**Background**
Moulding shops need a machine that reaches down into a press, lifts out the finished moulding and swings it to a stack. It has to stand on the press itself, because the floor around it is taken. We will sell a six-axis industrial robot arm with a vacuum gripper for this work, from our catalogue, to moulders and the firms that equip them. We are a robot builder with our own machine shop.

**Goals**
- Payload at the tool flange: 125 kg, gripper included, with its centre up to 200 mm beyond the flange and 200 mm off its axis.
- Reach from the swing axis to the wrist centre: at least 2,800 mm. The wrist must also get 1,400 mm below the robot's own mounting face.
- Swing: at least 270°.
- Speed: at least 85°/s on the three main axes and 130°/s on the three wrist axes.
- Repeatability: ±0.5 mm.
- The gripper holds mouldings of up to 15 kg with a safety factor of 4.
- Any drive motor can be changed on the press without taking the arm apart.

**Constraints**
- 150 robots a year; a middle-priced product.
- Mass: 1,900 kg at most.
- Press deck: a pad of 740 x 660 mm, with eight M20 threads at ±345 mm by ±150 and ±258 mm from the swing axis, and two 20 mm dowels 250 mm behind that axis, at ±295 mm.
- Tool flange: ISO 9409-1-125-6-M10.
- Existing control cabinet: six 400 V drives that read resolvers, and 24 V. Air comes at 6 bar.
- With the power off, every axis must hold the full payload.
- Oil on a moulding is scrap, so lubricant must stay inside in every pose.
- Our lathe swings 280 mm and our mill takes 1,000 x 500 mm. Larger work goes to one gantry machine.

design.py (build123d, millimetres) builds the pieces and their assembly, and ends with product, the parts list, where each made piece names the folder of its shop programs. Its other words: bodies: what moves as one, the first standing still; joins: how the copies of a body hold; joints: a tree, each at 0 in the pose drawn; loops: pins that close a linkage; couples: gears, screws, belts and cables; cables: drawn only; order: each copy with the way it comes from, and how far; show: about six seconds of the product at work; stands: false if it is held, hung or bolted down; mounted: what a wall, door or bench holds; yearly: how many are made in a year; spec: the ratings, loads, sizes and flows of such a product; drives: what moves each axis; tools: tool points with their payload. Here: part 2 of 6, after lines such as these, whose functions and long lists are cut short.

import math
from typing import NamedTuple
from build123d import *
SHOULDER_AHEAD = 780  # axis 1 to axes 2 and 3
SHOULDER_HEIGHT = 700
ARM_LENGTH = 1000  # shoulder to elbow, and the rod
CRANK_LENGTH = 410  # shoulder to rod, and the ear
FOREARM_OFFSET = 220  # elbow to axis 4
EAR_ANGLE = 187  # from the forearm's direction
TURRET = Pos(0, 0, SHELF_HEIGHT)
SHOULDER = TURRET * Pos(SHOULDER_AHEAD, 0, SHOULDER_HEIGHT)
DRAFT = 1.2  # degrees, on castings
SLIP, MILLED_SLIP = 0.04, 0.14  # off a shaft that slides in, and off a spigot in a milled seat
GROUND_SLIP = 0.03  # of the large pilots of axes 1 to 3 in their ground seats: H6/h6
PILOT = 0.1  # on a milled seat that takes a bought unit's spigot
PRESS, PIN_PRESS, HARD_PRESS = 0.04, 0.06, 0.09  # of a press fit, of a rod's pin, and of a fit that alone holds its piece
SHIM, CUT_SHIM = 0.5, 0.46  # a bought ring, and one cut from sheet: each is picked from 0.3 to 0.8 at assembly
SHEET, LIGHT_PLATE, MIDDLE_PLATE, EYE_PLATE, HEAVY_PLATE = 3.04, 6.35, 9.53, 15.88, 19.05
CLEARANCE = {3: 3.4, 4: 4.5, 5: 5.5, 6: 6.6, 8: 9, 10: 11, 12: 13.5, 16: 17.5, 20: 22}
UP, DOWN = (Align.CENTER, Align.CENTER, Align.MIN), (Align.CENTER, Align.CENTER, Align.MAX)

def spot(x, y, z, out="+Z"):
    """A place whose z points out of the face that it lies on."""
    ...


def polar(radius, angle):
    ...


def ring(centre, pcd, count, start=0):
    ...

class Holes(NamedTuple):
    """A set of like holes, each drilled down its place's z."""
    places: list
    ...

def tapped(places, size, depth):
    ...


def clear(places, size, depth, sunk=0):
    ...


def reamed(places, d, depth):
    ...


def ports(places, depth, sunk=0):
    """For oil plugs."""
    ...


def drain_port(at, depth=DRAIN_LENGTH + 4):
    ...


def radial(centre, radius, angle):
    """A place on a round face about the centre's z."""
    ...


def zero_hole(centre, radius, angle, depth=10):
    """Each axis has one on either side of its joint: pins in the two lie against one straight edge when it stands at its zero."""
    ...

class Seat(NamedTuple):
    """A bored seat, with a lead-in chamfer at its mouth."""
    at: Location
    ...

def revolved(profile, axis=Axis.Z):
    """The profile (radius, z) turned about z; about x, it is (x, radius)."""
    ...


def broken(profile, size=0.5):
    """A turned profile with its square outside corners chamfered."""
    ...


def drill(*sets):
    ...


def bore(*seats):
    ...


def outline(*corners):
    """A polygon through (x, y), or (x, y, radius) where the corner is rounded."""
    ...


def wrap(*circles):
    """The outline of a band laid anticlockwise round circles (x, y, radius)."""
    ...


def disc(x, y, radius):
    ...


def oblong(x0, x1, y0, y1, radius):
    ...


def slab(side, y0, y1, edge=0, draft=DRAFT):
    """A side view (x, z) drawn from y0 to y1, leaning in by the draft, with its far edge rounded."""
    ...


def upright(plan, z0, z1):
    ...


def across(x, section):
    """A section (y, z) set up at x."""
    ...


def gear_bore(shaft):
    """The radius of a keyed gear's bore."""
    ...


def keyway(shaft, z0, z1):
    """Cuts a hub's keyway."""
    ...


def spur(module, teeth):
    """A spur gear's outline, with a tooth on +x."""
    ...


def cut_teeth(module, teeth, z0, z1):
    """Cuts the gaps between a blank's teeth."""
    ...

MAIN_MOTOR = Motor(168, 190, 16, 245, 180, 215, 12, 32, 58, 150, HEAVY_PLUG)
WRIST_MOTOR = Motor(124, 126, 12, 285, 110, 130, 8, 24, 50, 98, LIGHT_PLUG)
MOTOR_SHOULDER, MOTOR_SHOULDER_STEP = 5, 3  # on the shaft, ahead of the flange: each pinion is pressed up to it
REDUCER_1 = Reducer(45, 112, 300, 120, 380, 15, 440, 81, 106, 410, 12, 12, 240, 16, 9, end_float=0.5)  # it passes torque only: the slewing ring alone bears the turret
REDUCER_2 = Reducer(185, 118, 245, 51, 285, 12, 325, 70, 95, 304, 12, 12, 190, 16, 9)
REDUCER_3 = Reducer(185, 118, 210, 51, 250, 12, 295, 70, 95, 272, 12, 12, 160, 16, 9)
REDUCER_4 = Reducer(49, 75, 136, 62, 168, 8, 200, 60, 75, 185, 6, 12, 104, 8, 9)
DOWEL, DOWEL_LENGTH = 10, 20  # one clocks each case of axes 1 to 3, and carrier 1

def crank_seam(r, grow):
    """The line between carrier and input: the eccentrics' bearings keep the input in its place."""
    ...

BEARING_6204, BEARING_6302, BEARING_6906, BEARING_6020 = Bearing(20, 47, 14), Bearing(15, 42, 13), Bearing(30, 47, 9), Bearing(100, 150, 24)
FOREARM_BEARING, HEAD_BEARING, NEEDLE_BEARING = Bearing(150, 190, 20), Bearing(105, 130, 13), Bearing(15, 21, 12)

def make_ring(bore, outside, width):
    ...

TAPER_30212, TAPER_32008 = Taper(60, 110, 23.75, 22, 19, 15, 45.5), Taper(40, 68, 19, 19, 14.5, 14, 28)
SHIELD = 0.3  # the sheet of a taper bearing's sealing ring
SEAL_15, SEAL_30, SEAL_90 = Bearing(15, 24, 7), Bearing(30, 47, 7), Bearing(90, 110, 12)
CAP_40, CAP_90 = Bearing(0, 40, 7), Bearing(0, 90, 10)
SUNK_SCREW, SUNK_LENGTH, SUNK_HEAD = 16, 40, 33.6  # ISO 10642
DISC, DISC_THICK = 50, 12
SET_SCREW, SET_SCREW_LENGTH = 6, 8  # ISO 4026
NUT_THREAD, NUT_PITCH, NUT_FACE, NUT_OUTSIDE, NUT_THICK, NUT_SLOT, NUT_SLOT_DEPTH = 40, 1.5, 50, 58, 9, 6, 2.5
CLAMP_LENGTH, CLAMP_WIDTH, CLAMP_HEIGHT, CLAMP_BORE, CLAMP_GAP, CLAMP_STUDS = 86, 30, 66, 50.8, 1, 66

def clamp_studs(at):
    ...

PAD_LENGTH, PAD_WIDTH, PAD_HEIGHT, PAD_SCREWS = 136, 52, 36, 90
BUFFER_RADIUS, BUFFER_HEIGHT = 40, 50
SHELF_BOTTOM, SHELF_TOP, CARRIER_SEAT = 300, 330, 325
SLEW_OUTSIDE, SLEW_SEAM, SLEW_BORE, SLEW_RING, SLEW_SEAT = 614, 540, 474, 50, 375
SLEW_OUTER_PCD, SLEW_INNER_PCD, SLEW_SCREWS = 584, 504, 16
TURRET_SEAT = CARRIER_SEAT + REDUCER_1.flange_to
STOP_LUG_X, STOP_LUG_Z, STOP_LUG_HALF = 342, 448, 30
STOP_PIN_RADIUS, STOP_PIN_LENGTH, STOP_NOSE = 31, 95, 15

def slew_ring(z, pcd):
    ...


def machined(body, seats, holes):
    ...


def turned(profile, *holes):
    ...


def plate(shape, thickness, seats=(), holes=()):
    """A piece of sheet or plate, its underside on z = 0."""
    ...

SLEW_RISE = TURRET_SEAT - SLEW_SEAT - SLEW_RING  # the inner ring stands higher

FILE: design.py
SLEW_OUTER_HOLES = clear(slew_ring(SLEW_RING, SLEW_OUTER_PCD), 12, SLEW_RING, 13)
SLEW_INNER_HOLES = tapped(slew_ring(SLEW_RING + SLEW_RISE, SLEW_INNER_PCD), 12, 26)


def make_slewing_outer_ring():
    seam, out = SLEW_SEAM / 2 + 0.05, (SLEW_OUTSIDE - GROUND_SLIP) / 2
    return turned([(seam, 0), (out, 0), (out, SLEW_RING), (seam, SLEW_RING), (seam, 38), (seam + 10, 28), (seam, 18)], SLEW_OUTER_HOLES)


def make_slewing_inner_ring():
    seam, top = SLEW_SEAM / 2, SLEW_RING + SLEW_RISE
    return turned([(SLEW_BORE / 2, SLEW_RISE), (seam, SLEW_RISE), (seam, 18), (seam + 10, 28), (seam, 38), (seam, top), (SLEW_BORE / 2, top)], SLEW_INNER_HOLES)


# The spur stage of axis 1
TURRET_MODULE, TURRET_PINION_TEETH, CENTRE_GEAR_TEETH = 2.5, 24, 96
TURRET_GEAR_FROM, TURRET_GEAR_WIDTH, MOTOR_PAD = 446, 26, 505
TURRET_CENTRES = TURRET_MODULE * (TURRET_PINION_TEETH + CENTRE_GEAR_TEETH) / 2


class Pinion(NamedTuple):
    """On a motor's key: its teeth end that far from the flange, its hub runs back to the shaft's shoulder, and a set screw keeps it there."""
    shaft: int
    module: float
    teeth: int
    width: float
    reach: float
    hub: float

    @property
    def profile(self):
        bore, tip, length = gear_bore(self.shaft), self.module * (self.teeth / 2 + 1), self.reach - MOTOR_SHOULDER
        return broken([(bore, 0), (tip, 0), (tip, self.width), (self.hub / 2, self.width), (self.hub / 2, length), (bore, length)])

    def on_hub(self, radius):
        return radial(Pos(0, 0, self.reach - MOTOR_SHOULDER - 9), radius, 90)

    @property
    def holes(self):
        return tapped([self.on_hub(self.hub / 2)], SET_SCREW, (self.hub - self.shaft) / 2 + 2)


TURRET_PINION = Pinion(MAIN_MOTOR.shaft, TURRET_MODULE, TURRET_PINION_TEETH, TURRET_GEAR_WIDTH, MOTOR_PAD - TURRET_GEAR_FROM, 48)


def gear(profile, module, teeth, z0, z1, shaft, holes=()):
    """A turned blank with its teeth and keyway."""
    with BuildPart() as part:
        add(revolved(profile))
        cut_teeth(module, teeth, z0, z1)
        keyway(shaft, min(z for _, z in profile), max(z for _, z in profile))
        drill(*holes)
    return part.part


def pinion(p):
    return gear(p.profile, p.module, p.teeth, 0, p.width, p.shaft, [p.holes])


def make_turret_pinion():
    return pinion(TURRET_PINION)


def make_reducer_1_centre_gear():
    low, hub = TURRET_GEAR_FROM - CARRIER_SEAT, REDUCER_1.bore / 2 - 0.05
    with BuildPart() as wheel:
        add(upright(spur(TURRET_MODULE, CENTRE_GEAR_TEETH), low, low + TURRET_GEAR_WIDTH))
        add(revolved([(0, 30), (hub, 30), *crank_seam(REDUCER_1, -0.05), (hub, low), (0, low)]))
        Cylinder(SEAL_90.bore / 2 + 2, low + TURRET_GEAR_WIDTH, align=UP, mode=Mode.SUBTRACT)
    return wheel.part


# ================================================================ turret
NECK_RADIUS, NECK_FLOOR = 292, 461
FLOOR_BOTTOM, FLOOR_TOP, FLOOR_FRONT, TURRET_REAR = 542, 562, 640, -310
TURRET_TOP, TURRET_REAR_TOP = 865, 712
OUTPUT_FACE = 145  # each shoulder reducer's, from the middle plane
CHEEK_INNER = 275
CHEEK_OUTER = CHEEK_INNER + HEAVY_PLATE
NEAR_DRUM, NEAR_FLANGE, FAR_DRUM = 168, 186, 196  # radii
NEAR_DRUM_END, FAR_DRUM_END = -154, 190
NEAR_ADAPTER, FAR_ADAPTER, ADAPTER_EDGE, ADAPTER_SCREWS = 328, 364, 18, 8  # across; from the rim's to the screws' diameter
NECK_RIM = 4  # it centres the slewing ring
FRONT_BUFFER = spot(FLOOR_FRONT - 4, 116, 485, "+X")
REAR_BUFFER, CRANK_PAD = spot(555, 116, FLOOR_TOP), spot(356, -168, FLOOR_TOP)
ARM_LOWEST, ARM_HIGHEST, CRANK_HIGHEST = -61, 81, 183.5  # where they are met
SHOULDER_ZERO, ARM_ZERO, CRANK_ZERO = 120, 60, 180  # where the turret's zero holes lie, and how arm and crank stand when theirs line up
SLING_POINTS = [spot(640, y, TURRET_TOP - 3) for y in (-253, 253)] + [spot(TURRET_REAR + 24, 0, TURRET_REAR_TOP - 20)]
CABLE_HOLES, CABLE_HOLE = [(335, -235), (335, 235)], 64  # outside the crank's sweep
PAIR_CLIPS = [spot(250, side * 212, FLOOR_TOP) * Rot(0, 0, turn) for side, turn in ((-1, 180), (1, 0))]
BUNDLE_CLIP_AT = spot(380, 0, FLOOR_TOP)
TURRET_PLUGS = ports([spot(30, y, MOTOR_PAD) for y in (-78, 78)], 29)  # for filling with gear oil up to the pinion's teeth, and for the vent valve
MOTOR_1_PAD = spot(-TURRET_CENTRES, 0, MOTOR_PAD)
CLAMP_BRIDGE = spot(-CLAMP_HEIGHT / 2 - EYE_PLATE, 0, MOTOR_PAD, "+X")  # it holds the upper clamp over the cable tube's mouth
CLAMP_BRIDGE_FEET = [spot(x, 0, EYE_PLATE / 2, "+Y") for x in (-66, 66)]


def cheek(side, y):
    """A place on the shoulder line, looking outward on that side."""
    return spot(SHOULDER_AHEAD, side * y, SHOULDER_HEIGHT, "+Y" if side > 0 else "-Y")


def cheek_seats(side, reducer, adapter, end):
    recess = Seat(cheek(side, CHEEK_OUTER), adapter, HEAVY_PLATE, 0)
    flange = recess.then(reducer.flange + 1, CHEEK_INNER - OUTPUT_FACE - reducer.flange_from, 1)
    return [recess, flange, flange.then(reducer.body, OUTPUT_FACE + reducer.flange_from - abs(end), 1)]


NEAR_SEATS, FAR_SEATS = cheek_seats(-1, REDUCER_3, NEAR_ADAPTER, NEAR_DRUM_END), cheek_seats(1, REDUCER_2, FAR_ADAPTER, FAR_DRUM_END)
TURRET_SLEW_SEAT = Seat(spot(0, 0, TURRET_SEAT - NECK_RIM, "-Z"), SLEW_SEAM + GROUND_SLIP, NECK_RIM)
TURRET_PILOT = TURRET_SLEW_SEAT.then(REDUCER_1.body, 8, 1)
TURRET_TOP_SEATS = [Seat(MOTOR_1_PAD, MAIN_MOTOR.spigot + PILOT, 5), Seat(spot(0, 0, MOTOR_PAD), SEAL_90.bore, 25)]
TURRET_SEATS = [*NEAR_SEATS, *FAR_SEATS, TURRET_SLEW_SEAT, TURRET_PILOT, *TURRET_TOP_SEATS]
TURRET_SPOT_FACE = MOTOR_PAD - NECK_FLOOR + 4
TURRET_SLEW_HOLES = clear(slew_ring(MOTOR_PAD, SLEW_INNER_PCD), 12, MOTOR_PAD - TURRET_SEAT, TURRET_SPOT_FACE)
TURRET_CASE_HOLES = clear(REDUCER_1.case_ring(spot(0, 0, MOTOR_PAD)), 12, MOTOR_PAD - TURRET_SEAT, TURRET_SPOT_FACE)
TURRET_WALL_FIXING = Holes([spot(x, side * 320, z, "+Y" if side > 0 else "-Y") for side in (-1, 1)
                           for x, z in ((336, 800), (-240, 600), (-240, 680), (50, 745), (250, 590))], 8, 62)  # for the screws that hold it while it is milled
TURRET_DRAINS = Holes([spot(x, y, FLOOR_TOP) for x in (440, 500) for y in (-150, 150)] + [spot(-268, y, FLOOR_TOP) for y in (-245, -205, 205, 245)],
                      8, FLOOR_TOP - FLOOR_BOTTOM)  # these hold it on the machine too
STOP_PINS = [spot(STOP_LUG_X, side * STOP_LUG_HALF, STOP_LUG_Z, out) for side, out in ((-1, "-Y"), (1, "+Y"))]
TURRET_DOWELS = [REDUCER_1.case_dowel(TURRET_PILOT.at), REDUCER_2.case_dowel(FAR_SEATS[2].at), REDUCER_3.case_dowel(NEAR_SEATS[2].at)]
FAR_DRAIN = drain_port(radial(cheek(1, OUTPUT_FACE + REDUCER_2.flange_to + 4), FAR_DRUM, 60), FAR_DRUM - REDUCER_2.flange / 2 + 4)  # under the far housing
TURRET_HOLES = [
    TURRET_SLEW_HOLES, TURRET_CASE_HOLES,
    tapped(ring(MOTOR_1_PAD, MAIN_MOTOR.pcd, 4, 45), 12, 24),
    tapped(REDUCER_3.case_ring(NEAR_SEATS[2].at) + REDUCER_2.case_ring(FAR_SEATS[2].at), 12, 29),
    tapped(ring(NEAR_SEATS[1].at, NEAR_ADAPTER - ADAPTER_EDGE, ADAPTER_SCREWS) + ring(FAR_SEATS[1].at, FAR_ADAPTER - ADAPTER_EDGE, ADAPTER_SCREWS), 8, 20),
    tapped(STOP_PINS, 16, 32),
    tapped([FRONT_BUFFER, REAR_BUFFER], 12, 24),
    tapped([CRANK_PAD * Pos(x, 0) for x in (-PAD_SCREWS / 2, PAD_SCREWS / 2)], 8, 13),
    tapped(SLING_POINTS, 20, 32),  # the whole robot, folded, is craned by three eye bolts DIN 580 M20, which then come out
    zero_hole(cheek(-1, 16 - NEAR_DRUM_END), NEAR_FLANGE, SHOULDER_ZERO), zero_hole(cheek(1, FAR_DRUM_END + 14), FAR_DRUM, -SHOULDER_ZERO),
    zero_hole(Pos(0, 0, STOP_LUG_Z + 5), STOP_LUG_X + 33, 0),
    tapped([*PAIR_CLIPS, BUNDLE_CLIP_AT, *[CLAMP_BRIDGE * foot for foot in CLAMP_BRIDGE_FEET]], 6, 12),
    TURRET_PLUGS, FAR_DRAIN,
    reamed(TURRET_DOWELS, DOWEL, DOWEL_LENGTH / 2),
    Holes([spot(335, CHEEK_OUTER, 480, "+Y")], 14, HEAVY_PLATE),  # in the skirt, for a cable tie
]


def turret_side():
    return outline((TURRET_REAR, FLOOR_BOTTOM), (SHOULDER_AHEAD, FLOOR_BOTTOM), (SHOULDER_AHEAD, TURRET_TOP), (480, TURRET_TOP, 400), (TURRET_REAR + 8, TURRET_REAR_TOP, 20))


def turret_body():
    with BuildPart() as turret:
        # the tub: two walls, floor and rear wall
        for side in (-1, 1):
            add(slab(turret_side(), side * CHEEK_INNER, side * CHEEK_OUTER))
            rear = upright(outline((TURRET_REAR - 9, side * 280), (430, side * 280), (430, side * (CHEEK_OUTER - 0.5)), (TURRET_REAR - 9, side * 307)), 500, 900)
            add(slab(turret_side(), side * CHEEK_INNER, side * 310) & rear)  # the wall thickens toward the rear
            rim = outline((TURRET_REAR + 1, FLOOR_BOTTOM + 1), (TURRET_REAR + 19, FLOOR_BOTTOM + 1), (TURRET_REAR + 27, TURRET_REAR_TOP - 16),
                          (420, 835), (420, 852), (TURRET_REAR + 9, TURRET_REAR_TOP - 1, 20))
            add(slab(rim, side * 290, side * 313))
            add(upright(outline((470, side * CHEEK_INNER), (SHOULDER_AHEAD, side * CHEEK_INNER), (SHOULDER_AHEAD, side * 215)), FLOOR_TOP, TURRET_TOP - 3))
        add(slab(outline((TURRET_REAR, FLOOR_BOTTOM), (FLOOR_FRONT, FLOOR_BOTTOM), (FLOOR_FRONT, FLOOR_TOP), (TURRET_REAR + 20, FLOOR_TOP),
                         (TURRET_REAR + 26, TURRET_REAR_TOP - 22), (TURRET_REAR + 7, TURRET_REAR_TOP - 22)), -CHEEK_INNER, CHEEK_INNER, draft=0))
        # the two shoulder housings
        add(cheek(-1, 0) * revolved([(0, -NEAR_DRUM_END), (NEAR_FLANGE - 3, -NEAR_DRUM_END), (NEAR_FLANGE, 3 - NEAR_DRUM_END), (NEAR_FLANGE, 183),
                                     (NEAR_FLANGE - 4, 187), (NEAR_DRUM + 5, 187), (NEAR_DRUM, 192), (NEAR_DRUM, CHEEK_INNER), (0, CHEEK_INNER)]))
        add(slab(disc(SHOULDER_AHEAD, SHOULDER_HEIGHT, NEAR_DRUM + 6), 12 - CHEEK_INNER, -CHEEK_OUTER))  # the rim that centres the adapter
        with Locations(radial(cheek(-1, 180), NEAR_DRUM - 4, 235)):
            Cone(26, 20, 46, align=UP)  # boss under the near housing
        add(slab(disc(SHOULDER_AHEAD, SHOULDER_HEIGHT, FAR_DRUM), FAR_DRUM_END, CHEEK_INNER, draft=0))
        add(slab(disc(SHOULDER_AHEAD, SHOULDER_HEIGHT, FAR_DRUM + 10), CHEEK_INNER, CHEEK_OUTER))
        add(slab(outline((290, 560), (290, 462, 25), (790, 462, 200), (935, 570)), CHEEK_INNER, CHEEK_OUTER))  # skirt over the far motor's cables
        add(slab(outline((900, 650), (985, 655), (1000, 775), (940, 838), (860, 838)), 205, CHEEK_INNER, draft=0))  # boss on the far housing
        with Locations(*SLING_POINTS):
            Cylinder(21, 55, align=DOWN)
        # neck, with its corner ribs, the gear chamber and the motor's pad
        with Locations((0, 0, FLOOR_BOTTOM)):
            Cylinder(NECK_RADIUS, FLOOR_BOTTOM - TURRET_SEAT + NECK_RIM, align=DOWN)
        for angle in (-42, 42):
            add(Rot(0, 0, angle) * slab(outline((NECK_RADIUS - 10, 486), (380, 486, 10), (385, FLOOR_BOTTOM), (NECK_RADIUS - 10, FLOOR_BOTTOM)), -8, 8, draft=0))
        add(revolved([(0, MOTOR_PAD), (150, MOTOR_PAD), (156, NECK_FLOOR), (NECK_RADIUS - 26, NECK_FLOOR), (NECK_RADIUS - 20, NECK_FLOOR + 6),
                      (NECK_RADIUS - 20, FLOOR_TOP), (0, FLOOR_TOP)]), mode=Mode.SUBTRACT)
        add(upright(oblong(-TURRET_CENTRES - 98, -TURRET_CENTRES + 98, -98, 98, 15), NECK_FLOOR, MOTOR_PAD))
        with Locations((0, 0, TURRET_SEAT)):
            Cylinder(132, 49, align=UP, mode=Mode.SUBTRACT)
        with Locations(MOTOR_1_PAD):
            Cylinder(40, MOTOR_PAD - TURRET_SEAT, align=DOWN, mode=Mode.SUBTRACT)
        # under the floor: a rib, the lug for the stop pins and the boss for the buffers
        add(slab(outline((NECK_RADIUS - 10, FLOOR_BOTTOM - 80), (STOP_LUG_X, FLOOR_BOTTOM - 80), (FLOOR_FRONT - 60, FLOOR_BOTTOM - 6), (FLOOR_FRONT - 60, FLOOR_BOTTOM),
                         (NECK_RADIUS - 10, FLOOR_BOTTOM)), -10, 10, draft=0))
        add(slab(outline((NECK_RADIUS - 10, TURRET_SEAT + 1), (STOP_LUG_X + 33, TURRET_SEAT + 1, 8),
                         (STOP_LUG_X + 33, FLOOR_BOTTOM + 2), (NECK_RADIUS - 10, FLOOR_BOTTOM + 2)), -STOP_LUG_HALF, STOP_LUG_HALF, draft=0))
        x, y, z = FRONT_BUFFER.position
        add(slab(outline((x, z - BUFFER_RADIUS), (x, FLOOR_BOTTOM + 2), (x - 125, FLOOR_BOTTOM + 2), (x - 25, z - BUFFER_RADIUS)), y - BUFFER_RADIUS, y + BUFFER_RADIUS, draft=0))
        add(slab(outline((x, z + 15), (x, FLOOR_BOTTOM + 2), (x - 30, FLOOR_BOTTOM + 2), (x - 24, z + 15)), y, CHEEK_INNER, draft=0))  # ties it to the skirt
        # ways for cables
        with Locations(*[(x, y, FLOOR_TOP) for x, y in CABLE_HOLES]):
            Cylinder(CABLE_HOLE / 2, FLOOR_TOP - FLOOR_BOTTOM, align=DOWN, mode=Mode.SUBTRACT)
        add(slab(oblong(-178, -78, 640, 676, 12), -315, -CHEEK_INNER, draft=0), mode=Mode.SUBTRACT)
    return turret.part


def make_turret():
    return machined(turret_body(), TURRET_SEATS, [TURRET_WALL_FIXING, TURRET_DRAINS, *TURRET_HOLES])


CABLE_TUBE_LENGTH, CABLE_TUBE_BORE, CABLE_TUBE_RIM, CABLE_TUBE_RIM_THICK = 200, 80, 52, 6
CABLE_TUBE = broken([(CABLE_TUBE_BORE / 2, -CABLE_TUBE_LENGTH), (SEAL_90.bore / 2, -CABLE_TUBE_LENGTH), (SEAL_90.bore / 2, -26), ((SEAL_90.bore + HARD_PRESS) / 2, -25),
                     ((SEAL_90.bore + HARD_PRESS) / 2, 0), (CABLE_TUBE_RIM, 0), (CABLE_TUBE_RIM, CABLE_TUBE_RIM_THICK), (CABLE_TUBE_BORE / 2, CABLE_TUBE_RIM_THICK)], 1)
# A stop pin is a crush sleeve. Its nose cushions a touch; at full speed it folds from its groove, takes 6.3 kJ at about 120 kN in 53 mm, and is renewed
STOP_PIN_BORE = STOP_PIN_RADIUS - 2.8
STOP_PIN = broken([((DISC - HARD_PRESS) / 2, 0), (STOP_PIN_RADIUS, 0), (STOP_PIN_RADIUS, STOP_PIN_LENGTH), (STOP_PIN_BORE, STOP_PIN_LENGTH),
                   (STOP_PIN_BORE, DISC_THICK), ((DISC - HARD_PRESS) / 2, DISC_THICK)])
STOP_PIN_GROOVE = (2 * STOP_PIN_RADIUS - 1.6, STOP_PIN_LENGTH - 20, STOP_PIN_LENGTH - 18)


def make_cable_tube():
    return turned(CABLE_TUBE)


CLAMP_LIFT, CLAMP_BRIDGE_FOOT = CABLE_TUBE_RIM_THICK + 2, 15
UPPER_CLAMP = spot(0, CLAMP_LIFT + CLAMP_WIDTH / 2, EYE_PLATE) * Rot(0, 0, 90)
CLAMP_BRIDGE_HOLES = [clear([foot * Pos(0, 0, CLAMP_BRIDGE_FOOT) for foot in CLAMP_BRIDGE_FEET], 6, CLAMP_BRIDGE_FOOT), tapped(clamp_studs(UPPER_CLAMP), 6, EYE_PLATE + 2)]


def clamp_bridge_shape():
    span = math.sqrt((CABLE_TUBE_RIM + 0.4) ** 2 - (CLAMP_HEIGHT / 2) ** 2)
    half = [(span, CLAMP_LIFT, 1.5), (span, 0), (76, 0), (76, CLAMP_BRIDGE_FOOT, 2), (54, CLAMP_BRIDGE_FOOT, 3), (54, CLAMP_LIFT + CLAMP_WIDTH, 8)]
    return outline(*half, *[(-x, *rest) for x, *rest in half[::-1]])


def make_clamp_bridge():
    """Its legs straddle the cable tube's rim, which locates it."""
    return plate(clamp_bridge_shape(), EYE_PLATE, holes=CLAMP_BRIDGE_HOLES)


def make_cable_bush():
    """Its lips snap over both faces of the floor."""
    r, low = CABLE_HOLE / 2, FLOOR_BOTTOM - FLOOR_TOP
    return revolved([(r - 5, low - 4), (r, low - 4), (r + 2, low), (r, low), (r, 0), (r + 5, 0), (r + 4, 3), (r - 5, 3)])


def make_stop_pin():
    return grooved(STOP_PIN, STOP_PIN_GROOVE)


def make_stop_nose():
    spigot = STOP_PIN_BORE - 0.1  # with room for its glue
    return revolved([(13, -7), (spigot - 1, -7), (spigot, -6), (spigot, 0), (STOP_PIN_RADIUS, 0), (STOP_PIN_RADIUS, STOP_NOSE - 2), (STOP_PIN_RADIUS - 2, STOP_NOSE), (13, STOP_NOSE)])


ADAPTER_SEAT = Seat(spot(0, 0, HEAVY_PLATE), MAIN_MOTOR.spigot, HEAVY_PLATE)
ADAPTER_MOTOR_HOLES = tapped(ring(ADAPTER_SEAT.at, MAIN_MOTOR.pcd, 4, 45), 12, HEAVY_PLATE + 4)
ADAPTER_PLUGS = ports([spot(-30, y, HEAVY_PLATE) for y in (-128, 128)], HEAVY_PLATE + 4)  # filling and draining


def adapter_holes(across):
    return clear(ring(ADAPTER_SEAT.at, across - ADAPTER_EDGE, ADAPTER_SCREWS), 8, HEAVY_PLATE, 9)


def motor_adapter(across):
    return plate(disc(0, 0, (across - GROUND_SLIP) / 2), HEAVY_PLATE, [ADAPTER_SEAT], [adapter_holes(across), ADAPTER_MOTOR_HOLES, ADAPTER_PLUGS])


def make_near_adapter():
    return motor_adapter(NEAR_ADAPTER)


def make_far_adapter():
    return motor_adapter(FAR_ADAPTER)


def make_shoulder_input_gear():
    """The reducer's input gear, bored and keyed for the motor's shaft."""
    top, floor = CHEEK_OUTER - OUTPUT_FACE - 8, CHEEK_OUTER - OUTPUT_FACE - MAIN_MOTOR.shaft_length - 2
    out, bore = REDUCER_2.bore / 2 - 0.05, (MAIN_MOTOR.shaft + SLIP) / 2
    with BuildPart() as sleeve:
        add(revolved([(0, 30), (out, 30), *crank_seam(REDUCER_2, -0.05), (out, top), (bore, top), (bore, floor), (0, floor)]))
        keyway(MAIN_MOTOR.shaft, floor, top)
    return sleeve.part


# ================================================================ lower arm
ARM_HALF, ARM_WALL, ARM_HUB, ARM_BOSS = 135, 13, 176, 146  # half the width, wall, the hub's radius, half the elbow's width
ARM_FRONT, ARM_BACK = ((60, -176), (ARM_LENGTH, -73)), 84  # on the far side
ARM_FLOOR = (176, -148), (915, -67)
HUB_NEAR, HUB_FAR = -95, OUTPUT_FACE + 5
ARM_WINDOWS, ARM_WINDOW, ARM_WINDOW_Y = (330, 770), 110, 30  # in the back
ARM_COVER_SCREWS = [(x, y) for x in (-68, 68) for y in (-50, 50)]
SIDE_PAD = Pos(755, -166, 34) * Rot(0, 20, 0)


def arm_back(x):
    """A place on the lower arm's back."""
    return Pos(x, ARM_HALF, ARM_BACK) * Rot(DRAFT, 0, 0) * Pos(0, ARM_WINDOW_Y - ARM_HALF, 0)


def arm_front(x, y):
    """A place on the lower arm's front."""
    (x0, z0), (x1, z1) = ARM_FRONT
    slope = math.degrees(math.atan2(z1 - z0, x1 - x0))
    return Pos(x0, ARM_HALF, z0) * Rot(0, -slope, 0) * Rot(180 - DRAFT, 0, 0) * Pos(x - x0, ARM_HALF - y, 0)


def arm_floor(x):
    """A place inside the lower arm, on its front wall."""
    (x0, z0), (x1, z1) = ARM_FLOOR
    slope, inner = math.degrees(math.atan2(z1 - z0, x1 - x0)), ARM_HALF - ARM_WALL
    return Pos(x0, inner, z0) * Rot(0, -slope, 0) * Rot(-DRAFT, 0, 0) * Pos(x - x0, -inner, 0)

FRONT_PAD = arm_front(815, 30) * Rot(0, 0, 90)
LIFTING_EYES = [arm_front(758, -100), arm_front(700, 100)]  # for the lower arm alone
ARM_CLIPS = [arm_floor(x) for x in (390, 756)]  # one under each window: they keep both loops' pull off the grommets
EYE_SCREWS = 130
ARM_CARRIER_SEAT = Seat(spot(0, HUB_FAR, 0, "+Y"), REDUCER_2.carrier, 5)
ARM_CAP_SEAT = ARM_CARRIER_SEAT.then(CAP_90.outside, CAP_90.width + 1, 1)  # a sealing cap blanks the core's way, and keeps the reducer's oil out of the arm
ARM_SUPPORT_SEAT = Seat(spot(0, HUB_NEAR, 0, "-Y"), BEARING_6020.outside - PRESS, BEARING_6020.width)
ELBOW_SEAT_DEPTH = SEAL_90.width + 2 + TAPER_30212.width
ARM_ELBOW_SEATS = [Seat(spot(ARM_LENGTH, side * ARM_BOSS, 0, out), TAPER_30212.outside - PRESS, ELBOW_SEAT_DEPTH) for side, out in ((-1, "-Y"), (1, "+Y"))]
ARM_SEATS = [ARM_CARRIER_SEAT, ARM_CAP_SEAT, ARM_SUPPORT_SEAT, *ARM_ELBOW_SEATS]
ARM_FIXING_HOLES = Holes([spot(x, side * (ARM_HALF + 20), z, out) for side, out in ((-1, "-Y"), (1, "+Y"))
                         for x, z in ((505, 52), (300, -100), (880, -30), (560, -70))], 8, 50)  # for the screws that hold it while it is milled
ARM_DRAINS = Holes([spot(x, y, z, out) for y, out in ((HUB_NEAR, "-Y"), (HUB_FAR, "+Y")) for x, z in (polar(137, angle) for angle in (110, 180, 250))], 8, 50)  # these hold it on the machine too
ARM_HOLES = [
    tapped(REDUCER_2.bolt_ring(spot(0, OUTPUT_FACE, 0, "+Y")), 16, 46),
    tapped([arm_back(at) * Pos(x, y) for at in ARM_WINDOWS for x, y in ARM_COVER_SCREWS], 6, ARM_WALL + 2),
    tapped([pad * Pos(x, 0) for pad in (FRONT_PAD, SIDE_PAD) for x in (-PAD_SCREWS / 2, PAD_SCREWS / 2)], 8, 20),
    tapped([eye * Pos(x, 0) for eye in LIFTING_EYES for x in (-EYE_SCREWS / 2, EYE_SCREWS / 2)], 8, 20),
    tapped(ARM_CLIPS, 6, 10),
    zero_hole(spot(0, ARM_HALF - 12, 0, "-Y"), ARM_HUB + 7, SHOULDER_ZERO - ARM_ZERO),
]


def arm_side(start):
    """The box's side view, from its corners at the shoulder end."""
    return outline(start[0], ARM_FRONT[1], (ARM_LENGTH, ARM_BACK), start[1])


def lower_arm_room():
    with BuildPart() as room:
        inner = ARM_HALF - ARM_WALL
        add(slab(outline((*ARM_FLOOR[0], 8), (*ARM_FLOOR[1], 12), (915, 68, 12), (300, 68, 12)), inner, -inner))
        add(slab(outline((90, -150), (330, -128), (330, 66), (90, 66)), 104, HUB_NEAR + 14))
        add(slab(disc(0, 0, ARM_HUB - 18), 104, HUB_NEAR + 36))
        add(slab(disc(0, 0, 68), HUB_NEAR, 0, draft=0))
        add(slab(disc(0, 0, 40), 0, HUB_FAR, draft=0))
        add(slab(disc(ARM_LENGTH, 0, 49), -ARM_BOSS, ARM_BOSS, draft=0))
        for x in ARM_WINDOWS:
            add(arm_back(x) * upright(oblong(-ARM_WINDOW / 2, ARM_WINDOW / 2, -ARM_WINDOW / 2, ARM_WINDOW / 2, 20), -30, 0))
    return room.part


def striker(buffer, rise, *corners):
    """A lug on the hub that lies flat on a buffer when the arm has that rise; its corners (ahead, up) are given from the buffer's tip."""
    x, y, z = (SHOULDER.inverse() * TURRET * buffer * Pos(0, 0, BUFFER_HEIGHT)).position
    side = Rot(0, 0, -rise) * Pos(x, z) * outline(*corners)
    return [slab(side, ARM_HALF, end) for end in (y - BUFFER_RADIUS, HUB_FAR)]


def lower_arm_shell():
    front_at = lambda x: (x, ARM_FRONT[0][1] + (x - ARM_FRONT[0][0]) * (ARM_FRONT[1][1] - ARM_FRONT[0][1]) / (ARM_FRONT[1][0] - ARM_FRONT[0][0]))
    with BuildPart() as arm:
        add(slab(arm_side([front_at(138), (280, ARM_BACK)]), ARM_HALF, -ARM_HALF, edge=4))  # cut back on the near side, round the crank
        add(slab(arm_side([front_at(10), (10, ARM_BACK)]), ARM_HALF, HUB_NEAR))
        add(slab(disc(0, 0, ARM_HUB + 7), ARM_HALF, HUB_NEAR, edge=5))
        add(slab(disc(0, 0, ARM_HUB - 25), ARM_HALF, HUB_FAR, edge=3))
        add(striker(FRONT_BUFFER, ARM_LOWEST, (0, 42), (0, -40, 6), (75, -55), (60, 42)))
        add(striker(REAR_BUFFER, ARM_HIGHEST, (-40, 0, 6), (90, 0), (62, 100), (-40, 24, 10)))
        add(slab(disc(ARM_LENGTH, 5, 80), ARM_HALF, -ARM_HALF))
        add(slab(disc(ARM_LENGTH, 0, 68), ARM_HALF, ARM_BOSS))
        add(slab(disc(ARM_LENGTH, 0, 68), -ARM_HALF, -ARM_BOSS))
        add(slab(oblong(480, 530, 32, 72, 4), -ARM_HALF, -ARM_HALF - 16))  # boss for a hose clamp
        with Locations(SIDE_PAD):  # the side pad's table and its two gussets
            with Locations((0, 3, 0)):
                Box(PAD_LENGTH + 4, 62, 16, align=DOWN)
        gusset = spot(0, 0, 0, "+X") * outline((-28, -16), (34, -16), (34, -92), (28, -92))
        for x in (-PAD_LENGTH / 2 - 2, PAD_LENGTH / 2 - 10):
            add(SIDE_PAD * Pos(x, 0, 0) * Solid.extrude(gusset, (12, 0, 0)))
    return arm.part


def lower_arm_body():
    with BuildPart() as arm:
        add(lower_arm_shell())
        add(lower_arm_room(), mode=Mode.SUBTRACT)
    return arm.part


def make_lower_arm():
    return machined(lower_arm_body(), ARM_SEATS, [ARM_FIXING_HOLES, ARM_DRAINS, *ARM_HOLES])


GROMMET_HOLE, GROMMET_BORE = 76, 64


def arm_cover_shape():
    with BuildSketch() as flat:
        RectangleRounded(160, 136, 12)
        Circle(GROMMET_HOLE / 2, mode=Mode.SUBTRACT)
        with Locations(*ARM_COVER_SCREWS):
            Circle(CLEARANCE[6] / 2, mode=Mode.SUBTRACT)
    return flat.face()


def make_arm_cover():
    return plate(arm_cover_shape(), SHEET)


def make_grommet():
    r, hole = GROMMET_BORE / 2, GROMMET_HOLE / 2
    return revolved([(r, -3), (hole + 2, -3), (hole + 3, 0), (hole, 0), (hole, SHEET), (hole + 6, SHEET), (hole + 4, SHEET + 4), (r, SHEET + 4)])


def pad_plinth_shape():
    with BuildSketch() as flat:
        RectangleRounded(PAD_LENGTH + 14, PAD_WIDTH + 10, 6)
        with Locations((-PAD_SCREWS / 2, 0), (PAD_SCREWS / 2, 0)):
            Circle(6, mode=Mode.SUBTRACT)
    return flat.face()


def make_pad_plinth():
    """It lifts the front pad, so that the collar meets the pad before the rod's eye meets the arm."""
    return plate(pad_plinth_shape(), EYE_PLATE)


EYE_HOLES = clear([spot(x, 12, EYE_PLATE / 2, "+Y") for x in (-EYE_SCREWS / 2, EYE_SCREWS / 2)], 8, 12)


def lifting_eye_shape():
    with BuildSketch() as flat:
        add(outline((-76, 0), (76, 0), (76, 12), (54, 12, 3), (46, 52, 20), (-46, 52, 20), (-54, 12, 3), (-76, 12)))
        add(outline((-38, 10, 5), (38, 10, 5), (33, 38, 10), (-33, 38, 10)), mode=Mode.SUBTRACT)
    return flat.face()


def make_lifting_eye():
    return plate(lifting_eye_shape(), EYE_PLATE, holes=[EYE_HOLES])


# ================================================================ crank, weights and rod
LINK_OUTER, LINK_INNER = -195, -150  # the faces of the crank's arm and of the ear
CRANK_HUB, CRANK_HUB_INNER = 184, -100
ROD_Y, ROD_EYE_SHOULDER = -128, 4
# A rod's pin has its origin on the link's outer face, and z runs inward. Its screw draws the collar down with 90 kN, so that the collar's face takes the rod's moment
PIN_SHANK, PIN_COLLAR, PIN_COLLAR_THICK, PIN_FILLET = 32, 80, 8, 0.8
PIN_SHOULDER = ROD_Y - ROD_EYE_SHOULDER / 2 - TAPER_32008.width - SHIELD - LINK_OUTER
PIN_SEAT = PIN_SHOULDER - PIN_COLLAR_THICK
TIE_RODS = [(615, 8), (678, -18)]
CRANK_FLAT, CRANK_FLAT_ANGLE = 135, -66  # on the hub: the rod passes it until the ear lies on its pad
WEIGHT_SIDE = [(483, 11, 8), (553, -36, 60), (715, -108, 8), (724, -8, 8), (647, 60, 40)]
WEIGHT_FOOT = [(560, -6, 6), (715, -53, 6), (720, -9, 6), (646, 56, 36), (560, 30, 6)]  # the rod folds in beside it
WEIGHT_NEAR, WEIGHT_STEP, WEIGHT_FAR = -268, -108, 190
TIE_ROD_LENGTH, TIE_ROD_ENGAGED = 450, 34


def pin_seats(x, z):
    """For the clamp disc, the collar and the shank."""
    head = Seat(spot(x, LINK_OUTER, z, "-Y"), DISC + 1, DISC_THICK)
    collar = Seat(spot(x, LINK_INNER, z, "+Y"), PIN_COLLAR + 1, LINK_INNER - LINK_OUTER - PIN_SEAT)
    return [head, collar, collar.then(PIN_SHANK, PIN_SEAT - DISC_THICK, 1)]


CRANK_CARRIER_SEAT = Seat(spot(0, LINK_INNER, 0, "-Y"), REDUCER_3.carrier, 5)
CRANK_CAP_SEAT = CRANK_CARRIER_SEAT.then(CAP_90.outside, CAP_90.width + 1, 1)
CRANK_SEATS = [CRANK_CARRIER_SEAT, CRANK_CAP_SEAT, *pin_seats(CRANK_LENGTH, 0)]
STUB_RADIUS = (BEARING_6020.bore - SLIP) / 2
CRANK_STUB = [(0, 0), (56, 0), (56, 4), (STUB_RADIUS, 4), (STUB_RADIUS, 29), (STUB_RADIUS - 1, 30), (0, 30)]  # the bearing floats on it
CRANK_FIXING_HOLES = Holes([spot(x, LINK_OUTER, z, "-Y") for x, z in ((330, 55), (440, 58), (0, 150), (-60, -135), (-150, 0))],
                           8, 96)  # for the screws that hold it while it is milled
CRANK_HOLES = [tapped(REDUCER_3.bolt_ring(spot(0, -OUTPUT_FACE, 0, "-Y")), 16, 36),
               clear([spot(x, LINK_OUTER, z, "-Y") for x, z in TIE_RODS], 20, LINK_INNER - LINK_OUTER),
               zero_hole(spot(0, LINK_INNER + 14, 0, "-Y"), CRANK_HUB, SHOULDER_ZERO - CRANK_ZERO)]


def crank_heel(x):
    """A point of the edge that lies flat on the turret's pad."""
    lean = math.radians(CRANK_HIGHEST - 180)
    return x, (SHOULDER_HEIGHT - FLOOR_TOP - PAD_HEIGHT - x * math.sin(lean)) / math.cos(lean)


def crank_body():
    with BuildPart() as crank:
        add(slab(outline((150, -62), (405, -56, 60), (480, -28, 60), (560, -28, 60), (700, -84, 10), (712, -10, 10), (640, 52, 20), (565, 82, 10),
                         (*crank_heel(510), 30), (*crank_heel(335), 60), (120, 112)), LINK_INNER, LINK_OUTER, edge=4))
        add(slab(disc(0, 0, NEAR_FLANGE + 9), LINK_OUTER - 1, LINK_INNER), mode=Mode.SUBTRACT)
        flat = Rot(0, 0, CRANK_FLAT_ANGLE) * oblong(CRANK_FLAT, 2 * CRANK_HUB, -2 * CRANK_HUB, 2 * CRANK_HUB, 1)
        add(slab((wrap((0, 0, CRANK_HUB), (175, 25, 76)) - flat).face(), LINK_INNER, CRANK_HUB_INNER, edge=5))
        add(spot(0, CRANK_HUB_INNER, 0, "+Y") * revolved(CRANK_STUB))
        add(slab(disc(0, 0, 34), LINK_INNER, CRANK_HUB_INNER + 30, draft=0), mode=Mode.SUBTRACT)
    return crank.part


def make_crank():
    return machined(crank_body(), CRANK_SEATS, [CRANK_FIXING_HOLES, *CRANK_HOLES])


OUTER_WEIGHT_HOLES = [tapped([spot(x, LINK_OUTER, z, "+Y") for x, z in TIE_RODS], 20, TIE_ROD_ENGAGED + 6)]
WEIGHT_SLOPE = math.degrees(math.atan2(WEIGHT_SIDE[0][1] - WEIGHT_SIDE[1][1], WEIGHT_SIDE[1][0] - WEIGHT_SIDE[0][0]))
# Each weight has a thread for an eye bolt in its sloping end
OUTER_WEIGHT_EYE, INNER_WEIGHT_EYE = (tapped([Pos(WEIGHT_SIDE[0][0], y, WEIGHT_SIDE[0][1]) * Rot(0, WEIGHT_SLOPE, 0) * spot(43, 0, 0, "-Z")], 12, 28) for y in (-215, 80))
TIE_WAY = [(0, 0), (12, 0), (12, 55), (25, 70), (25, WEIGHT_FAR - LINK_INNER - 40), (12, WEIGHT_FAR - LINK_INNER - 25), (12, WEIGHT_FAR - LINK_INNER),
           (0, WEIGHT_FAR - LINK_INNER)]  # cored, and wider inside
TIE_WAYS = [spot(x, LINK_INNER, z, "+Y") for x, z in TIE_RODS]


def outer_weight_body():
    return slab(outline(*WEIGHT_SIDE), LINK_OUTER, WEIGHT_NEAR, edge=4)


def make_outer_weight():
    return machined(outer_weight_body(), [], [*OUTER_WEIGHT_HOLES, OUTER_WEIGHT_EYE])


def inner_weight_body():
    with BuildPart() as weight:
        add(slab(outline(*WEIGHT_SIDE), WEIGHT_STEP, WEIGHT_FAR))
        add(slab(outline(*WEIGHT_FOOT), WEIGHT_STEP, LINK_INNER))
        add(upright(outline((400, LINK_INNER), (740, LINK_INNER), (716, WEIGHT_FAR, 14), (400, WEIGHT_FAR)), -150, 150), mode=Mode.INTERSECT)  # its rounded far edge
        add([at * revolved(TIE_WAY) for at in TIE_WAYS], mode=Mode.SUBTRACT)
    return weight.part


def make_inner_weight():
    return machined(inner_weight_body(), [], [INNER_WEIGHT_EYE])


ROD_DEPTH, ROD_WIDTH = 60, 30
ROD_EYE_RADIUS, ROD_EYE_WIDTH, ROD_EYE_NECK, ROD_EYE_BORE = 50, 36, 115, 61
ROD_EYE_FLATS = 95  # a vise holds each eye by these while it is bored
ROD_SEATS = [[Seat(spot(x, side * ROD_EYE_WIDTH / 2, 0, out), TAPER_32008.outside - PRESS, (ROD_EYE_WIDTH - ROD_EYE_SHOULDER) / 2, 0.5) for side, out in ((1, "+Y"), (-1, "-Y"))]
             for x in (0, ARM_LENGTH)]
ROD_BORES = [seats[0].then(ROD_EYE_BORE, ROD_EYE_SHOULDER) for seats in ROD_SEATS]


def rod_body():
    start, flare = polar(ROD_EYE_RADIUS - 3, 75)
    edge = [(start, flare), (ROD_EYE_NECK, ROD_DEPTH / 2, 200), (ARM_LENGTH - ROD_EYE_NECK, ROD_DEPTH / 2, 200), (ARM_LENGTH - start, flare)]
    shank = outline(*[(x, -z, *radius) for x, z, *radius in edge], *edge[::-1])
    eye = (Circle(ROD_EYE_RADIUS) & Rectangle(3 * ROD_EYE_RADIUS, ROD_EYE_FLATS)).face()
    with BuildPart() as rod:
        for side in (-1, 1):
            add(slab(shank, 0, side * ROD_WIDTH / 2, edge=3))
            add([slab(Pos(x, 0) * eye, 0, side * ROD_EYE_WIDTH / 2) for x in (0, ARM_LENGTH)])
    return rod.part


def make_rod():
    return machined(rod_body(), [*ROD_SEATS[0], *ROD_SEATS[1], *ROD_BORES], [])


# The slotted nut, at 150 N m, clamps both cones and the spacer between them against the pin's collar, so none of its force passes the rollers.
# The spacer is ground to suit its eye, for a preload of 2 to 3 kN
CONE_SPACER = broken([((TAPER_32008.bore + PILOT) / 2, 0), (24, 0), (24, ROD_EYE_SHOULDER), ((TAPER_32008.bore + PILOT) / 2, ROD_EYE_SHOULDER)], 0.3)
PIN_WASHER = PIN_SHOULDER + 2 * (TAPER_32008.width + SHIELD) + ROD_EYE_SHOULDER
PIN_FROM, PIN_THREAD_FROM, PIN_END = DISC_THICK + 1, PIN_WASHER - 2, PIN_WASHER + 13
ROD_PIN = broken([(0, PIN_FROM), ((PIN_SHANK + PIN_PRESS) / 2, PIN_FROM), ((PIN_SHANK + PIN_PRESS) / 2, PIN_SEAT), (PIN_COLLAR / 2, PIN_SEAT), (PIN_COLLAR / 2, PIN_SHOULDER),
                  (TAPER_32008.bore / 2, PIN_SHOULDER), (TAPER_32008.bore / 2, PIN_END), (0, PIN_END)], 1)
PIN_SLOT = [(PIN_WASHER, PIN_END)]  # for the tab washer's tongue
ROD_PIN_HOLES = tapped([spot(0, 0, PIN_FROM, "-Z")], SUNK_SCREW, 31)


def make_cone_spacer():
    return turned(CONE_SPACER)


def grooved(profile, *grooves):
    """Each groove is its diameter, and from where to where it runs."""
    with BuildPart() as part:
        add(revolved(profile))
        for d, start, end in grooves:
            add(Pos(0, 0, start) * make_ring(d, d + 6, end - start), mode=Mode.SUBTRACT)
    return part.part


def make_rod_pin():
    with BuildPart() as pin:
        add(keyed(revolved(ROD_PIN), NUT_THREAD, PIN_SLOT, ROD_PIN_HOLES))
        for z in (PIN_SEAT, PIN_SHOULDER):
            fillet(pin.edges().filter_by(GeomType.CIRCLE).filter_by_position(Axis.Z, z - 0.1, z + 0.1).sort_by(SortBy.RADIUS)[0], PIN_FILLET)
    return pin.part


# ================================================================ elbow housing
CHEEK_SIDE = [(-75, 100), (-92, -25), (-30, -84, 25), (62, -56, 25), (168, 52, 8), (174, 100)]
EAR_RADIUS = 60
EAR_PIN = polar(CRANK_LENGTH, EAR_ANGLE)
TRUNNION_FACE, TRUNNION_PCD = 200, 110
BARREL_RADIUS, BARREL_BORE, BARREL_REAR, BARREL_FRONT = 114, 196, -290, 190
COLLAR_RADIUS, COLLAR_PCD, COLLAR_SCREWS = 123, 226, 8
BRIDGE, BRIDGE_REAR, BRIDGE_FRONT, BRIDGE_FALL = 92, -75, 150, 12  # the underside of the fork's bridge
BRIDGE_FILLET = 14  # into each cheek, which the bearings' thrust bends outward
WEB_EAR_FILLET, WEB_BARREL_FILLET = 80, 16  # under and over the web, where the rod's pull pries at it
SADDLE_NEAR, SADDLE_FAR = 52, 64  # its rear faces leave motors 4 and 5 the room to be drawn out of mesh
SADDLE_POCKET, SADDLE_WALL = SADDLE_FAR + 12, 18  # it is cored out along its whole length, so that it freezes with the barrel
ROLL_OUTPUT = -200  # the axis 4 reducer's output face
PLATE_LUGS = [polar(114, angle) for angle in (40, 70, 110, 140, 235, 257, 283, 305)]  # (y, z) from axis 4
PLATE_DOWEL_RADIUS = 114
PLATE_DOWELS = [polar(PLATE_DOWEL_RADIUS, angle) for angle in (90, 270)]  # a round dowel above, a diamond pin below
RAIL_PADS, RAIL_Y, RAIL_SEAT = (-150, 45), 45, 342
RAIL_PAD_HALF = RAIL_Y + 22
CLAMP_BOSSES = [spot(184, -82, 112, "+X"), spot(135, -70, 326)]  # for hose clamps


def on_barrel(x, out="+X", y=0, z=0):
    return spot(x, y, FOREARM_OFFSET + z, out)


TRUNNIONS = [spot(0, side * TRUNNION_FACE, 0, out) for side, out in ((-1, "-Y"), (1, "+Y"))]
ELBOW_TRUNNION_SEATS = [Seat(at, SEAL_90.bore, TRUNNION_FACE + LINK_INNER) for at in TRUNNIONS]
ELBOW_FLANGE_SEAT = Seat(on_barrel(BARREL_REAR, "-X"), REDUCER_4.flange + 1, ROLL_OUTPUT - REDUCER_4.flange_from - BARREL_REAR)
ELBOW_REAR_SEATS = [ELBOW_FLANGE_SEAT, ELBOW_FLANGE_SEAT.then(REDUCER_4.body + PILOT, 22, 1)]
ELBOW_FRONT_SEAT = Seat(on_barrel(BARREL_FRONT), FOREARM_BEARING.outside, FOREARM_BEARING.width + 5)
ELBOW_PIN_SEATS = pin_seats(*EAR_PIN)
ELBOW_SEATS = [*ELBOW_TRUNNION_SEATS, *ELBOW_REAR_SEATS, ELBOW_FRONT_SEAT, *ELBOW_PIN_SEATS]
# Three sets of holes for the screws that hold it while it is milled
ELBOW_SIDE_FIXING = Holes([spot(x, side * 200, z, out) for side, out in ((-1, "-Y"), (1, "+Y")) for x, z in ((105, 40), (-50, 76))]
                          + [spot(x, -200, z, "-Y") for x, z in ((-300, -40), (-300, 55))], 8, 55)
ELBOW_TOP_FIXING = Holes([spot(x, y, z, out) for y, z, x, out in ((-60, 335, 75, "+X"), (60, 335, 75, "+X"), (-60, 335, -180, "-X"), (60, 335, -180, "-X"))], 8, 60)
ELBOW_END_FIXING = Holes([spot(x, side * 160, 112, out) for side, rear in ((-1, SADDLE_NEAR), (1, SADDLE_FAR)) for x, out in ((180, "+X"), (rear, "-X"))], 9, 70)
CHEEK_LEAN = math.degrees(math.atan2(CHEEK_SIDE[0][0] - CHEEK_SIDE[1][0], CHEEK_SIDE[0][1] - CHEEK_SIDE[1][1]))
ELBOW_CLIP = Pos(CHEEK_SIDE[1][0], -LINK_INNER, CHEEK_SIDE[1][1]) * Rot(0, CHEEK_LEAN - 90, 0) * Rot(-DRAFT, 0, 0) * Pos(20, 20)  # on the far cheek's rear edge
ELBOW_HOLES = [
    tapped([ELBOW_CLIP], 6, 16),
    tapped(CLAMP_BOSSES, 8, 14),
    tapped([place for at in TRUNNIONS for place in ring(at, TRUNNION_PCD, 8, 22.5)], 8, 22),
    tapped(REDUCER_4.case_ring(ELBOW_REAR_SEATS[1].at), 6, 18),
    tapped([on_barrel(BARREL_REAR, "-X", *at) for at in PLATE_LUGS], 8, 20),
    reamed([on_barrel(BARREL_REAR, "-X", *at) for at in PLATE_DOWELS], 8, 12),
    tapped(ring(ELBOW_FRONT_SEAT.at, COLLAR_PCD, COLLAR_SCREWS, 22.5), 8, 20),
    tapped([spot(x, y, RAIL_SEAT) for x in RAIL_PADS for y in (-RAIL_Y, RAIL_Y)], 8, 18),
    Holes([on_barrel(x, "-X", side * 116, -81) for side, x in ((-1, SADDLE_NEAR), (1, SADDLE_FAR))], 12, 122),  # a long key reaches each motor's innermost screw
]


def elbow_room():
    """The barrel's bore, and the pockets that open from it into the saddle."""
    r, seat = BARREL_BORE / 2, ROLL_OUTPUT - REDUCER_4.flange_from + 22
    with BuildPart() as room:
        add(Pos(0, 0, FOREARM_OFFSET) * revolved([(BARREL_REAR, 0), (BARREL_REAR, 81), (seat, 81), (seat, r - 6), (seat + 6, r), (BARREL_FRONT - 48, r),
                                                  (BARREL_FRONT - 38, 90), (BARREL_FRONT, 90), (BARREL_FRONT, 0)], Axis.X))
        for side in (-1, 1):
            pocket = outline((side * 20, 140), (side * 20, 102, 8), (side * 120, 102, 5), (side * 76, 172))
            add(Solid.extrude(across(SADDLE_POCKET, pocket), (64, 0, 0)))
            trough = outline((side * 24, 140), (side * 24, BRIDGE + SADDLE_WALL, 8), (side * 86, BRIDGE + SADDLE_WALL, 8), (side * 80, 176))
            add(Solid.extrude(across(SADDLE_POCKET, trough), (CHEEK_SIDE[0][0] + SADDLE_WALL - SADDLE_POCKET, 0, 0)))
    return room.part


def elbow_housing_body():
    r, front = BARREL_RADIUS, BARREL_FRONT
    with BuildPart() as housing:
        add(Pos(0, 0, FOREARM_OFFSET) * revolved([(BARREL_REAR, 0), (BARREL_REAR, r), (front - 42, r), (front - 32, COLLAR_RADIUS), (front, COLLAR_RADIUS), (front, 0)], Axis.X))
        with Locations(*[on_barrel(BARREL_REAR, "+X", *at) for at in PLATE_LUGS + PLATE_DOWELS]):
            Cone(13, 11, 36, align=UP)
        for side in (-1, 1):
            add(slab(outline(*CHEEK_SIDE), side * -LINK_INNER, side * -LINK_OUTER, edge=4))
            add(slab(disc(0, 0, 76), side * -LINK_OUTER, side * TRUNNION_FACE, edge=2))
        add(slab(wrap((*EAR_PIN, EAR_RADIUS), (-100, -22, 20), (-70, 72, 20), (-295, 50, 36)), LINK_INNER, LINK_OUTER, edge=4))  # the ear
        # the bridge, and the saddle that rises from it to the barrel
        add(slab(outline((BRIDGE_REAR, BRIDGE), (BRIDGE_FRONT, BRIDGE - BRIDGE_FALL), (174, 100), (172, 108), (BRIDGE_REAR, 108)), LINK_INNER, -LINK_INNER, draft=0))
        for side in (-1, 1):
            y, leg = side * -LINK_INNER, BRIDGE_FILLET + 4
            cove = outline((y, BRIDGE, BRIDGE_FILLET), (y, BRIDGE - leg), (y + side * 4, BRIDGE + 4), (y - side * leg, BRIDGE))
            add(Solid.extrude(across(BRIDGE_REAR, cove), (BRIDGE_FRONT - BRIDGE_REAR, 0, -BRIDGE_FALL)))
        add(Solid.extrude(across(-75, outline((-104, 104), (104, 104), (98, 190), (-98, 190))), (SADDLE_FAR + 80, 0, 0)))
        loft([across(x, outline((-half, 99), (half, 99), (100, top), (-100, top))) for x, half, top in ((SADDLE_FAR, 188, 176), (150, 190, 176), (171, 188, 150))], ruled=True)
        add(Solid.extrude(across(SADDLE_NEAR, outline((-188, 99), (0, 99), (0, 176), (-100, 176))), (SADDLE_FAR - SADDLE_NEAR, 0, 0)))
        web = outline((LINK_INNER, 0), (-152, 0), (-152, 87), (-69, 130, WEB_BARREL_FILLET), (-90, 153), (-40, 125), (-40, 115), (LINK_INNER, 61, WEB_EAR_FILLET))
        add(Solid.extrude(across(-285, web), (215, 0, 0)))  # from the ear to the barrel
        for x in RAIL_PADS:
            add(upright(oblong(x - 20, x + 20, -RAIL_PAD_HALF, RAIL_PAD_HALF, 8), FOREARM_OFFSET + 70, RAIL_SEAT))
        with Locations(*CLAMP_BOSSES):
            Box(28, 28, 34, align=DOWN)
        add(elbow_room(), mode=Mode.SUBTRACT)
    return housing.part


def make_elbow_housing():
    return machined(elbow_housing_body(), ELBOW_SEATS, [ELBOW_SIDE_FIXING, ELBOW_TOP_FIXING, ELBOW_END_FIXING, *ELBOW_HOLES])


TRUNNION_SEAL = ARM_BOSS - SEAL_90.width - TRUNNION_FACE
TRUNNION_SHOULDER = TRUNNION_SEAL - 2 + SHIM  # a shim on it sets the bearings' preload
TRUNNION_FIT = TRUNNION_FACE + LINK_INNER  # it is pressed through the whole cheek, which takes the load off its screws
TRUNNION = broken([(0, TRUNNION_SEAL - 26), (TAPER_30212.bore / 2, TRUNNION_SEAL - 26), (TAPER_30212.bore / 2, TRUNNION_SHOULDER), (36, TRUNNION_SHOULDER), (36, TRUNNION_SEAL),
                   ((SEAL_90.bore - MILLED_SLIP) / 2, TRUNNION_SEAL), ((SEAL_90.bore - MILLED_SLIP) / 2, -TRUNNION_FIT - 2), ((SEAL_90.bore + PRESS) / 2, -TRUNNION_FIT),
                   ((SEAL_90.bore + PRESS) / 2, 0), (66, 0), (66, 12), (44, 12), (44, 20), (33, 20), (33, 40), (0, 40)], 0.8)
TRUNNION_SCREWS = clear(ring(spot(0, 0, 12), TRUNNION_PCD, 8, 22.5), 8, 12)
# Grease comes out between seal and bearing, and drives the old grease through the rollers into the arm's bore. The cheek shuts the cross hole's mouth
GREASE_WAY, GREASE_CROSSING, GREASE_OUTLET = 5, -TRUNNION_FIT / 2, 40
TRUNNION_GREASE_WAYS = [Holes([spot(0, 0, 40)], 6, 70), Holes([radial(Pos(0, 0, GREASE_CROSSING), (SEAL_90.bore + PRESS) / 2, 90)], GREASE_WAY, SEAL_90.bore / 2),
                        Holes([spot(0, GREASE_OUTLET, TRUNNION_SEAL, "-Z")], GREASE_WAY, GREASE_CROSSING - TRUNNION_SEAL)]
TRUNNION_HOLES = [TRUNNION_SCREWS, tapped([spot(0, 0, 40)], 8, 10), *TRUNNION_GREASE_WAYS,
                  tapped(ring(spot(0, 0, 12), TRUNNION_PCD, 2), 8, 15)]  # for jacking it out


def make_trunnion():
    return turned(TRUNNION, *TRUNNION_HOLES)


# ================================================================ wrist drives behind the elbow
# Each motor drives its wheel through an idler, so that all gears are small: they touch 8 m/s at top speed, and the oil then drags 0.3 N m at the motor.
# The case holds 6.5 litres of gear oil ISO VG 150, in which every train dips in every pose.
# The motor plate and the gear cover are drawn on the barrel's rear face, with z rearward and y down
GEAR_CASE = spot(BARREL_REAR, 0, 0, "-X")
DRIVE_MODULE, PINION_TEETH, IDLER_TEETH, WHEEL_TEETH, DRIVE_WIDTH = 2, 25, 46, 63, BEARING_6204.width
IDLER_CENTRES = DRIVE_MODULE * (WHEEL_TEETH + IDLER_TEETH) / 2
DRIVE_CENTRES = IDLER_CENTRES + DRIVE_MODULE * (IDLER_TEETH + PINION_TEETH) / 2
MOTOR_DROOP = 16  # degrees below axis 4
NEAR_DRIVE, FAR_DRIVE = polar(DRIVE_CENTRES, 180 - MOTOR_DROOP), polar(DRIVE_CENTRES, MOTOR_DROOP)
NEAR_IDLER, FAR_IDLER = polar(IDLER_CENTRES, 180 - MOTOR_DROOP), polar(IDLER_CENTRES, MOTOR_DROOP)
WHEEL_4, WHEEL_5, WHEEL_6 = 23, 50, 95  # where their teeth begin
PINION_REACH, BEND_PINION_REACH = WHEEL_4 + DRIVE_WIDTH, WHEEL_5 + DRIVE_WIDTH  # from the motor's flange
COVER_BACK = WHEEL_6 + PINION_REACH
CASE_RADIUS, NEAR_LOBE, FAR_LOBE = 149, 76, 84
COVER_SCREWS = [(0, 142), (0, -142)] + [(side * x, y) for side in (-1, 1) for x, y in ((75, 132), (94, -107), (169, -42), (239, 68.5))]
COVER_DOWELS = [Pos(*at) * Pos(*polar(radius, angle)) for at, radius, angle in ((NEAR_DRIVE, 68, 95), (FAR_DRIVE, 72, -5))]  # they give motor 6 its centre distance
MIDDLE_SHAFT, MIDDLE_BORE, INNER_SHAFT, CROSS_SHAFT = 30, 18, 15, 20
PINION_WAY = 60  # through the motor plate
IDLER_PIN, IDLER_COLLAR, IDLER_PIN_FROM, IDLER_PIN_TO = BEARING_6204.bore, 26, 4, COVER_BACK - 10


def case_outline(middle, near, far, near_at=NEAR_DRIVE):
    return wrap((0, 0, middle), (*FAR_DRIVE, far), (0, 1, middle), (*near_at, near))


def drive_screws(at, z, out):
    return ring(spot(*at, z, out) * Rot(0, 0, MOTOR_DROOP * (1 if at[0] > 0 else -1) * (1 if out == "+Z" else -1)), WRIST_MOTOR.pcd, 4, 45)


MOTOR_PLATE_SEATS = [Seat(spot(*at, 0, "-Z"), WRIST_MOTOR.spigot + PILOT, 5) for at in (NEAR_DRIVE, FAR_DRIVE)]
IDLER_PIN_SEATS = [Seat(spot(*at, HEAVY_PLATE), IDLER_PIN - PRESS, HEAVY_PLATE - IDLER_PIN_FROM, 0.5) for at in (NEAR_IDLER, FAR_IDLER)]
MOTOR_PLATE_SCREWS = clear([spot(y, -z, HEAVY_PLATE) for y, z in PLATE_LUGS], 8, HEAVY_PLATE, 9)
MOTOR_PLATE_COVER_SCREWS = clear([spot(*at, 0, "-Z") for at in COVER_SCREWS], 6, HEAVY_PLATE)
MOTOR_PLATE_HOLES = [MOTOR_PLATE_SCREWS, reamed([spot(y, -z, 0, "-Z") for y, z in PLATE_DOWELS], 8, HEAVY_PLATE + 1),
                     reamed([at * spot(0, 0, HEAVY_PLATE) for at in COVER_DOWELS], 8, 12),
                     tapped(drive_screws(NEAR_DRIVE, 0, "-Z") + drive_screws(FAR_DRIVE, 0, "-Z"), 8, HEAVY_PLATE + 3),
                     Holes([spot(0, 94, HEAVY_PLATE)], 12, HEAVY_PLATE)]  # the reducer's room drains through this one


def motor_plate_shape():
    with BuildSketch() as flat:
        add(case_outline(CASE_RADIUS, NEAR_LOBE + 2, FAR_LOBE))
        Circle(45, mode=Mode.SUBTRACT)
        with Locations(NEAR_DRIVE, FAR_DRIVE):
            Circle(PINION_WAY / 2, mode=Mode.SUBTRACT)
    return flat.face()


def make_motor_plate():
    return plate(motor_plate_shape(), HEAVY_PLATE, MOTOR_PLATE_SEATS + IDLER_PIN_SEATS, [MOTOR_PLATE_COVER_SCREWS, *MOTOR_PLATE_HOLES])
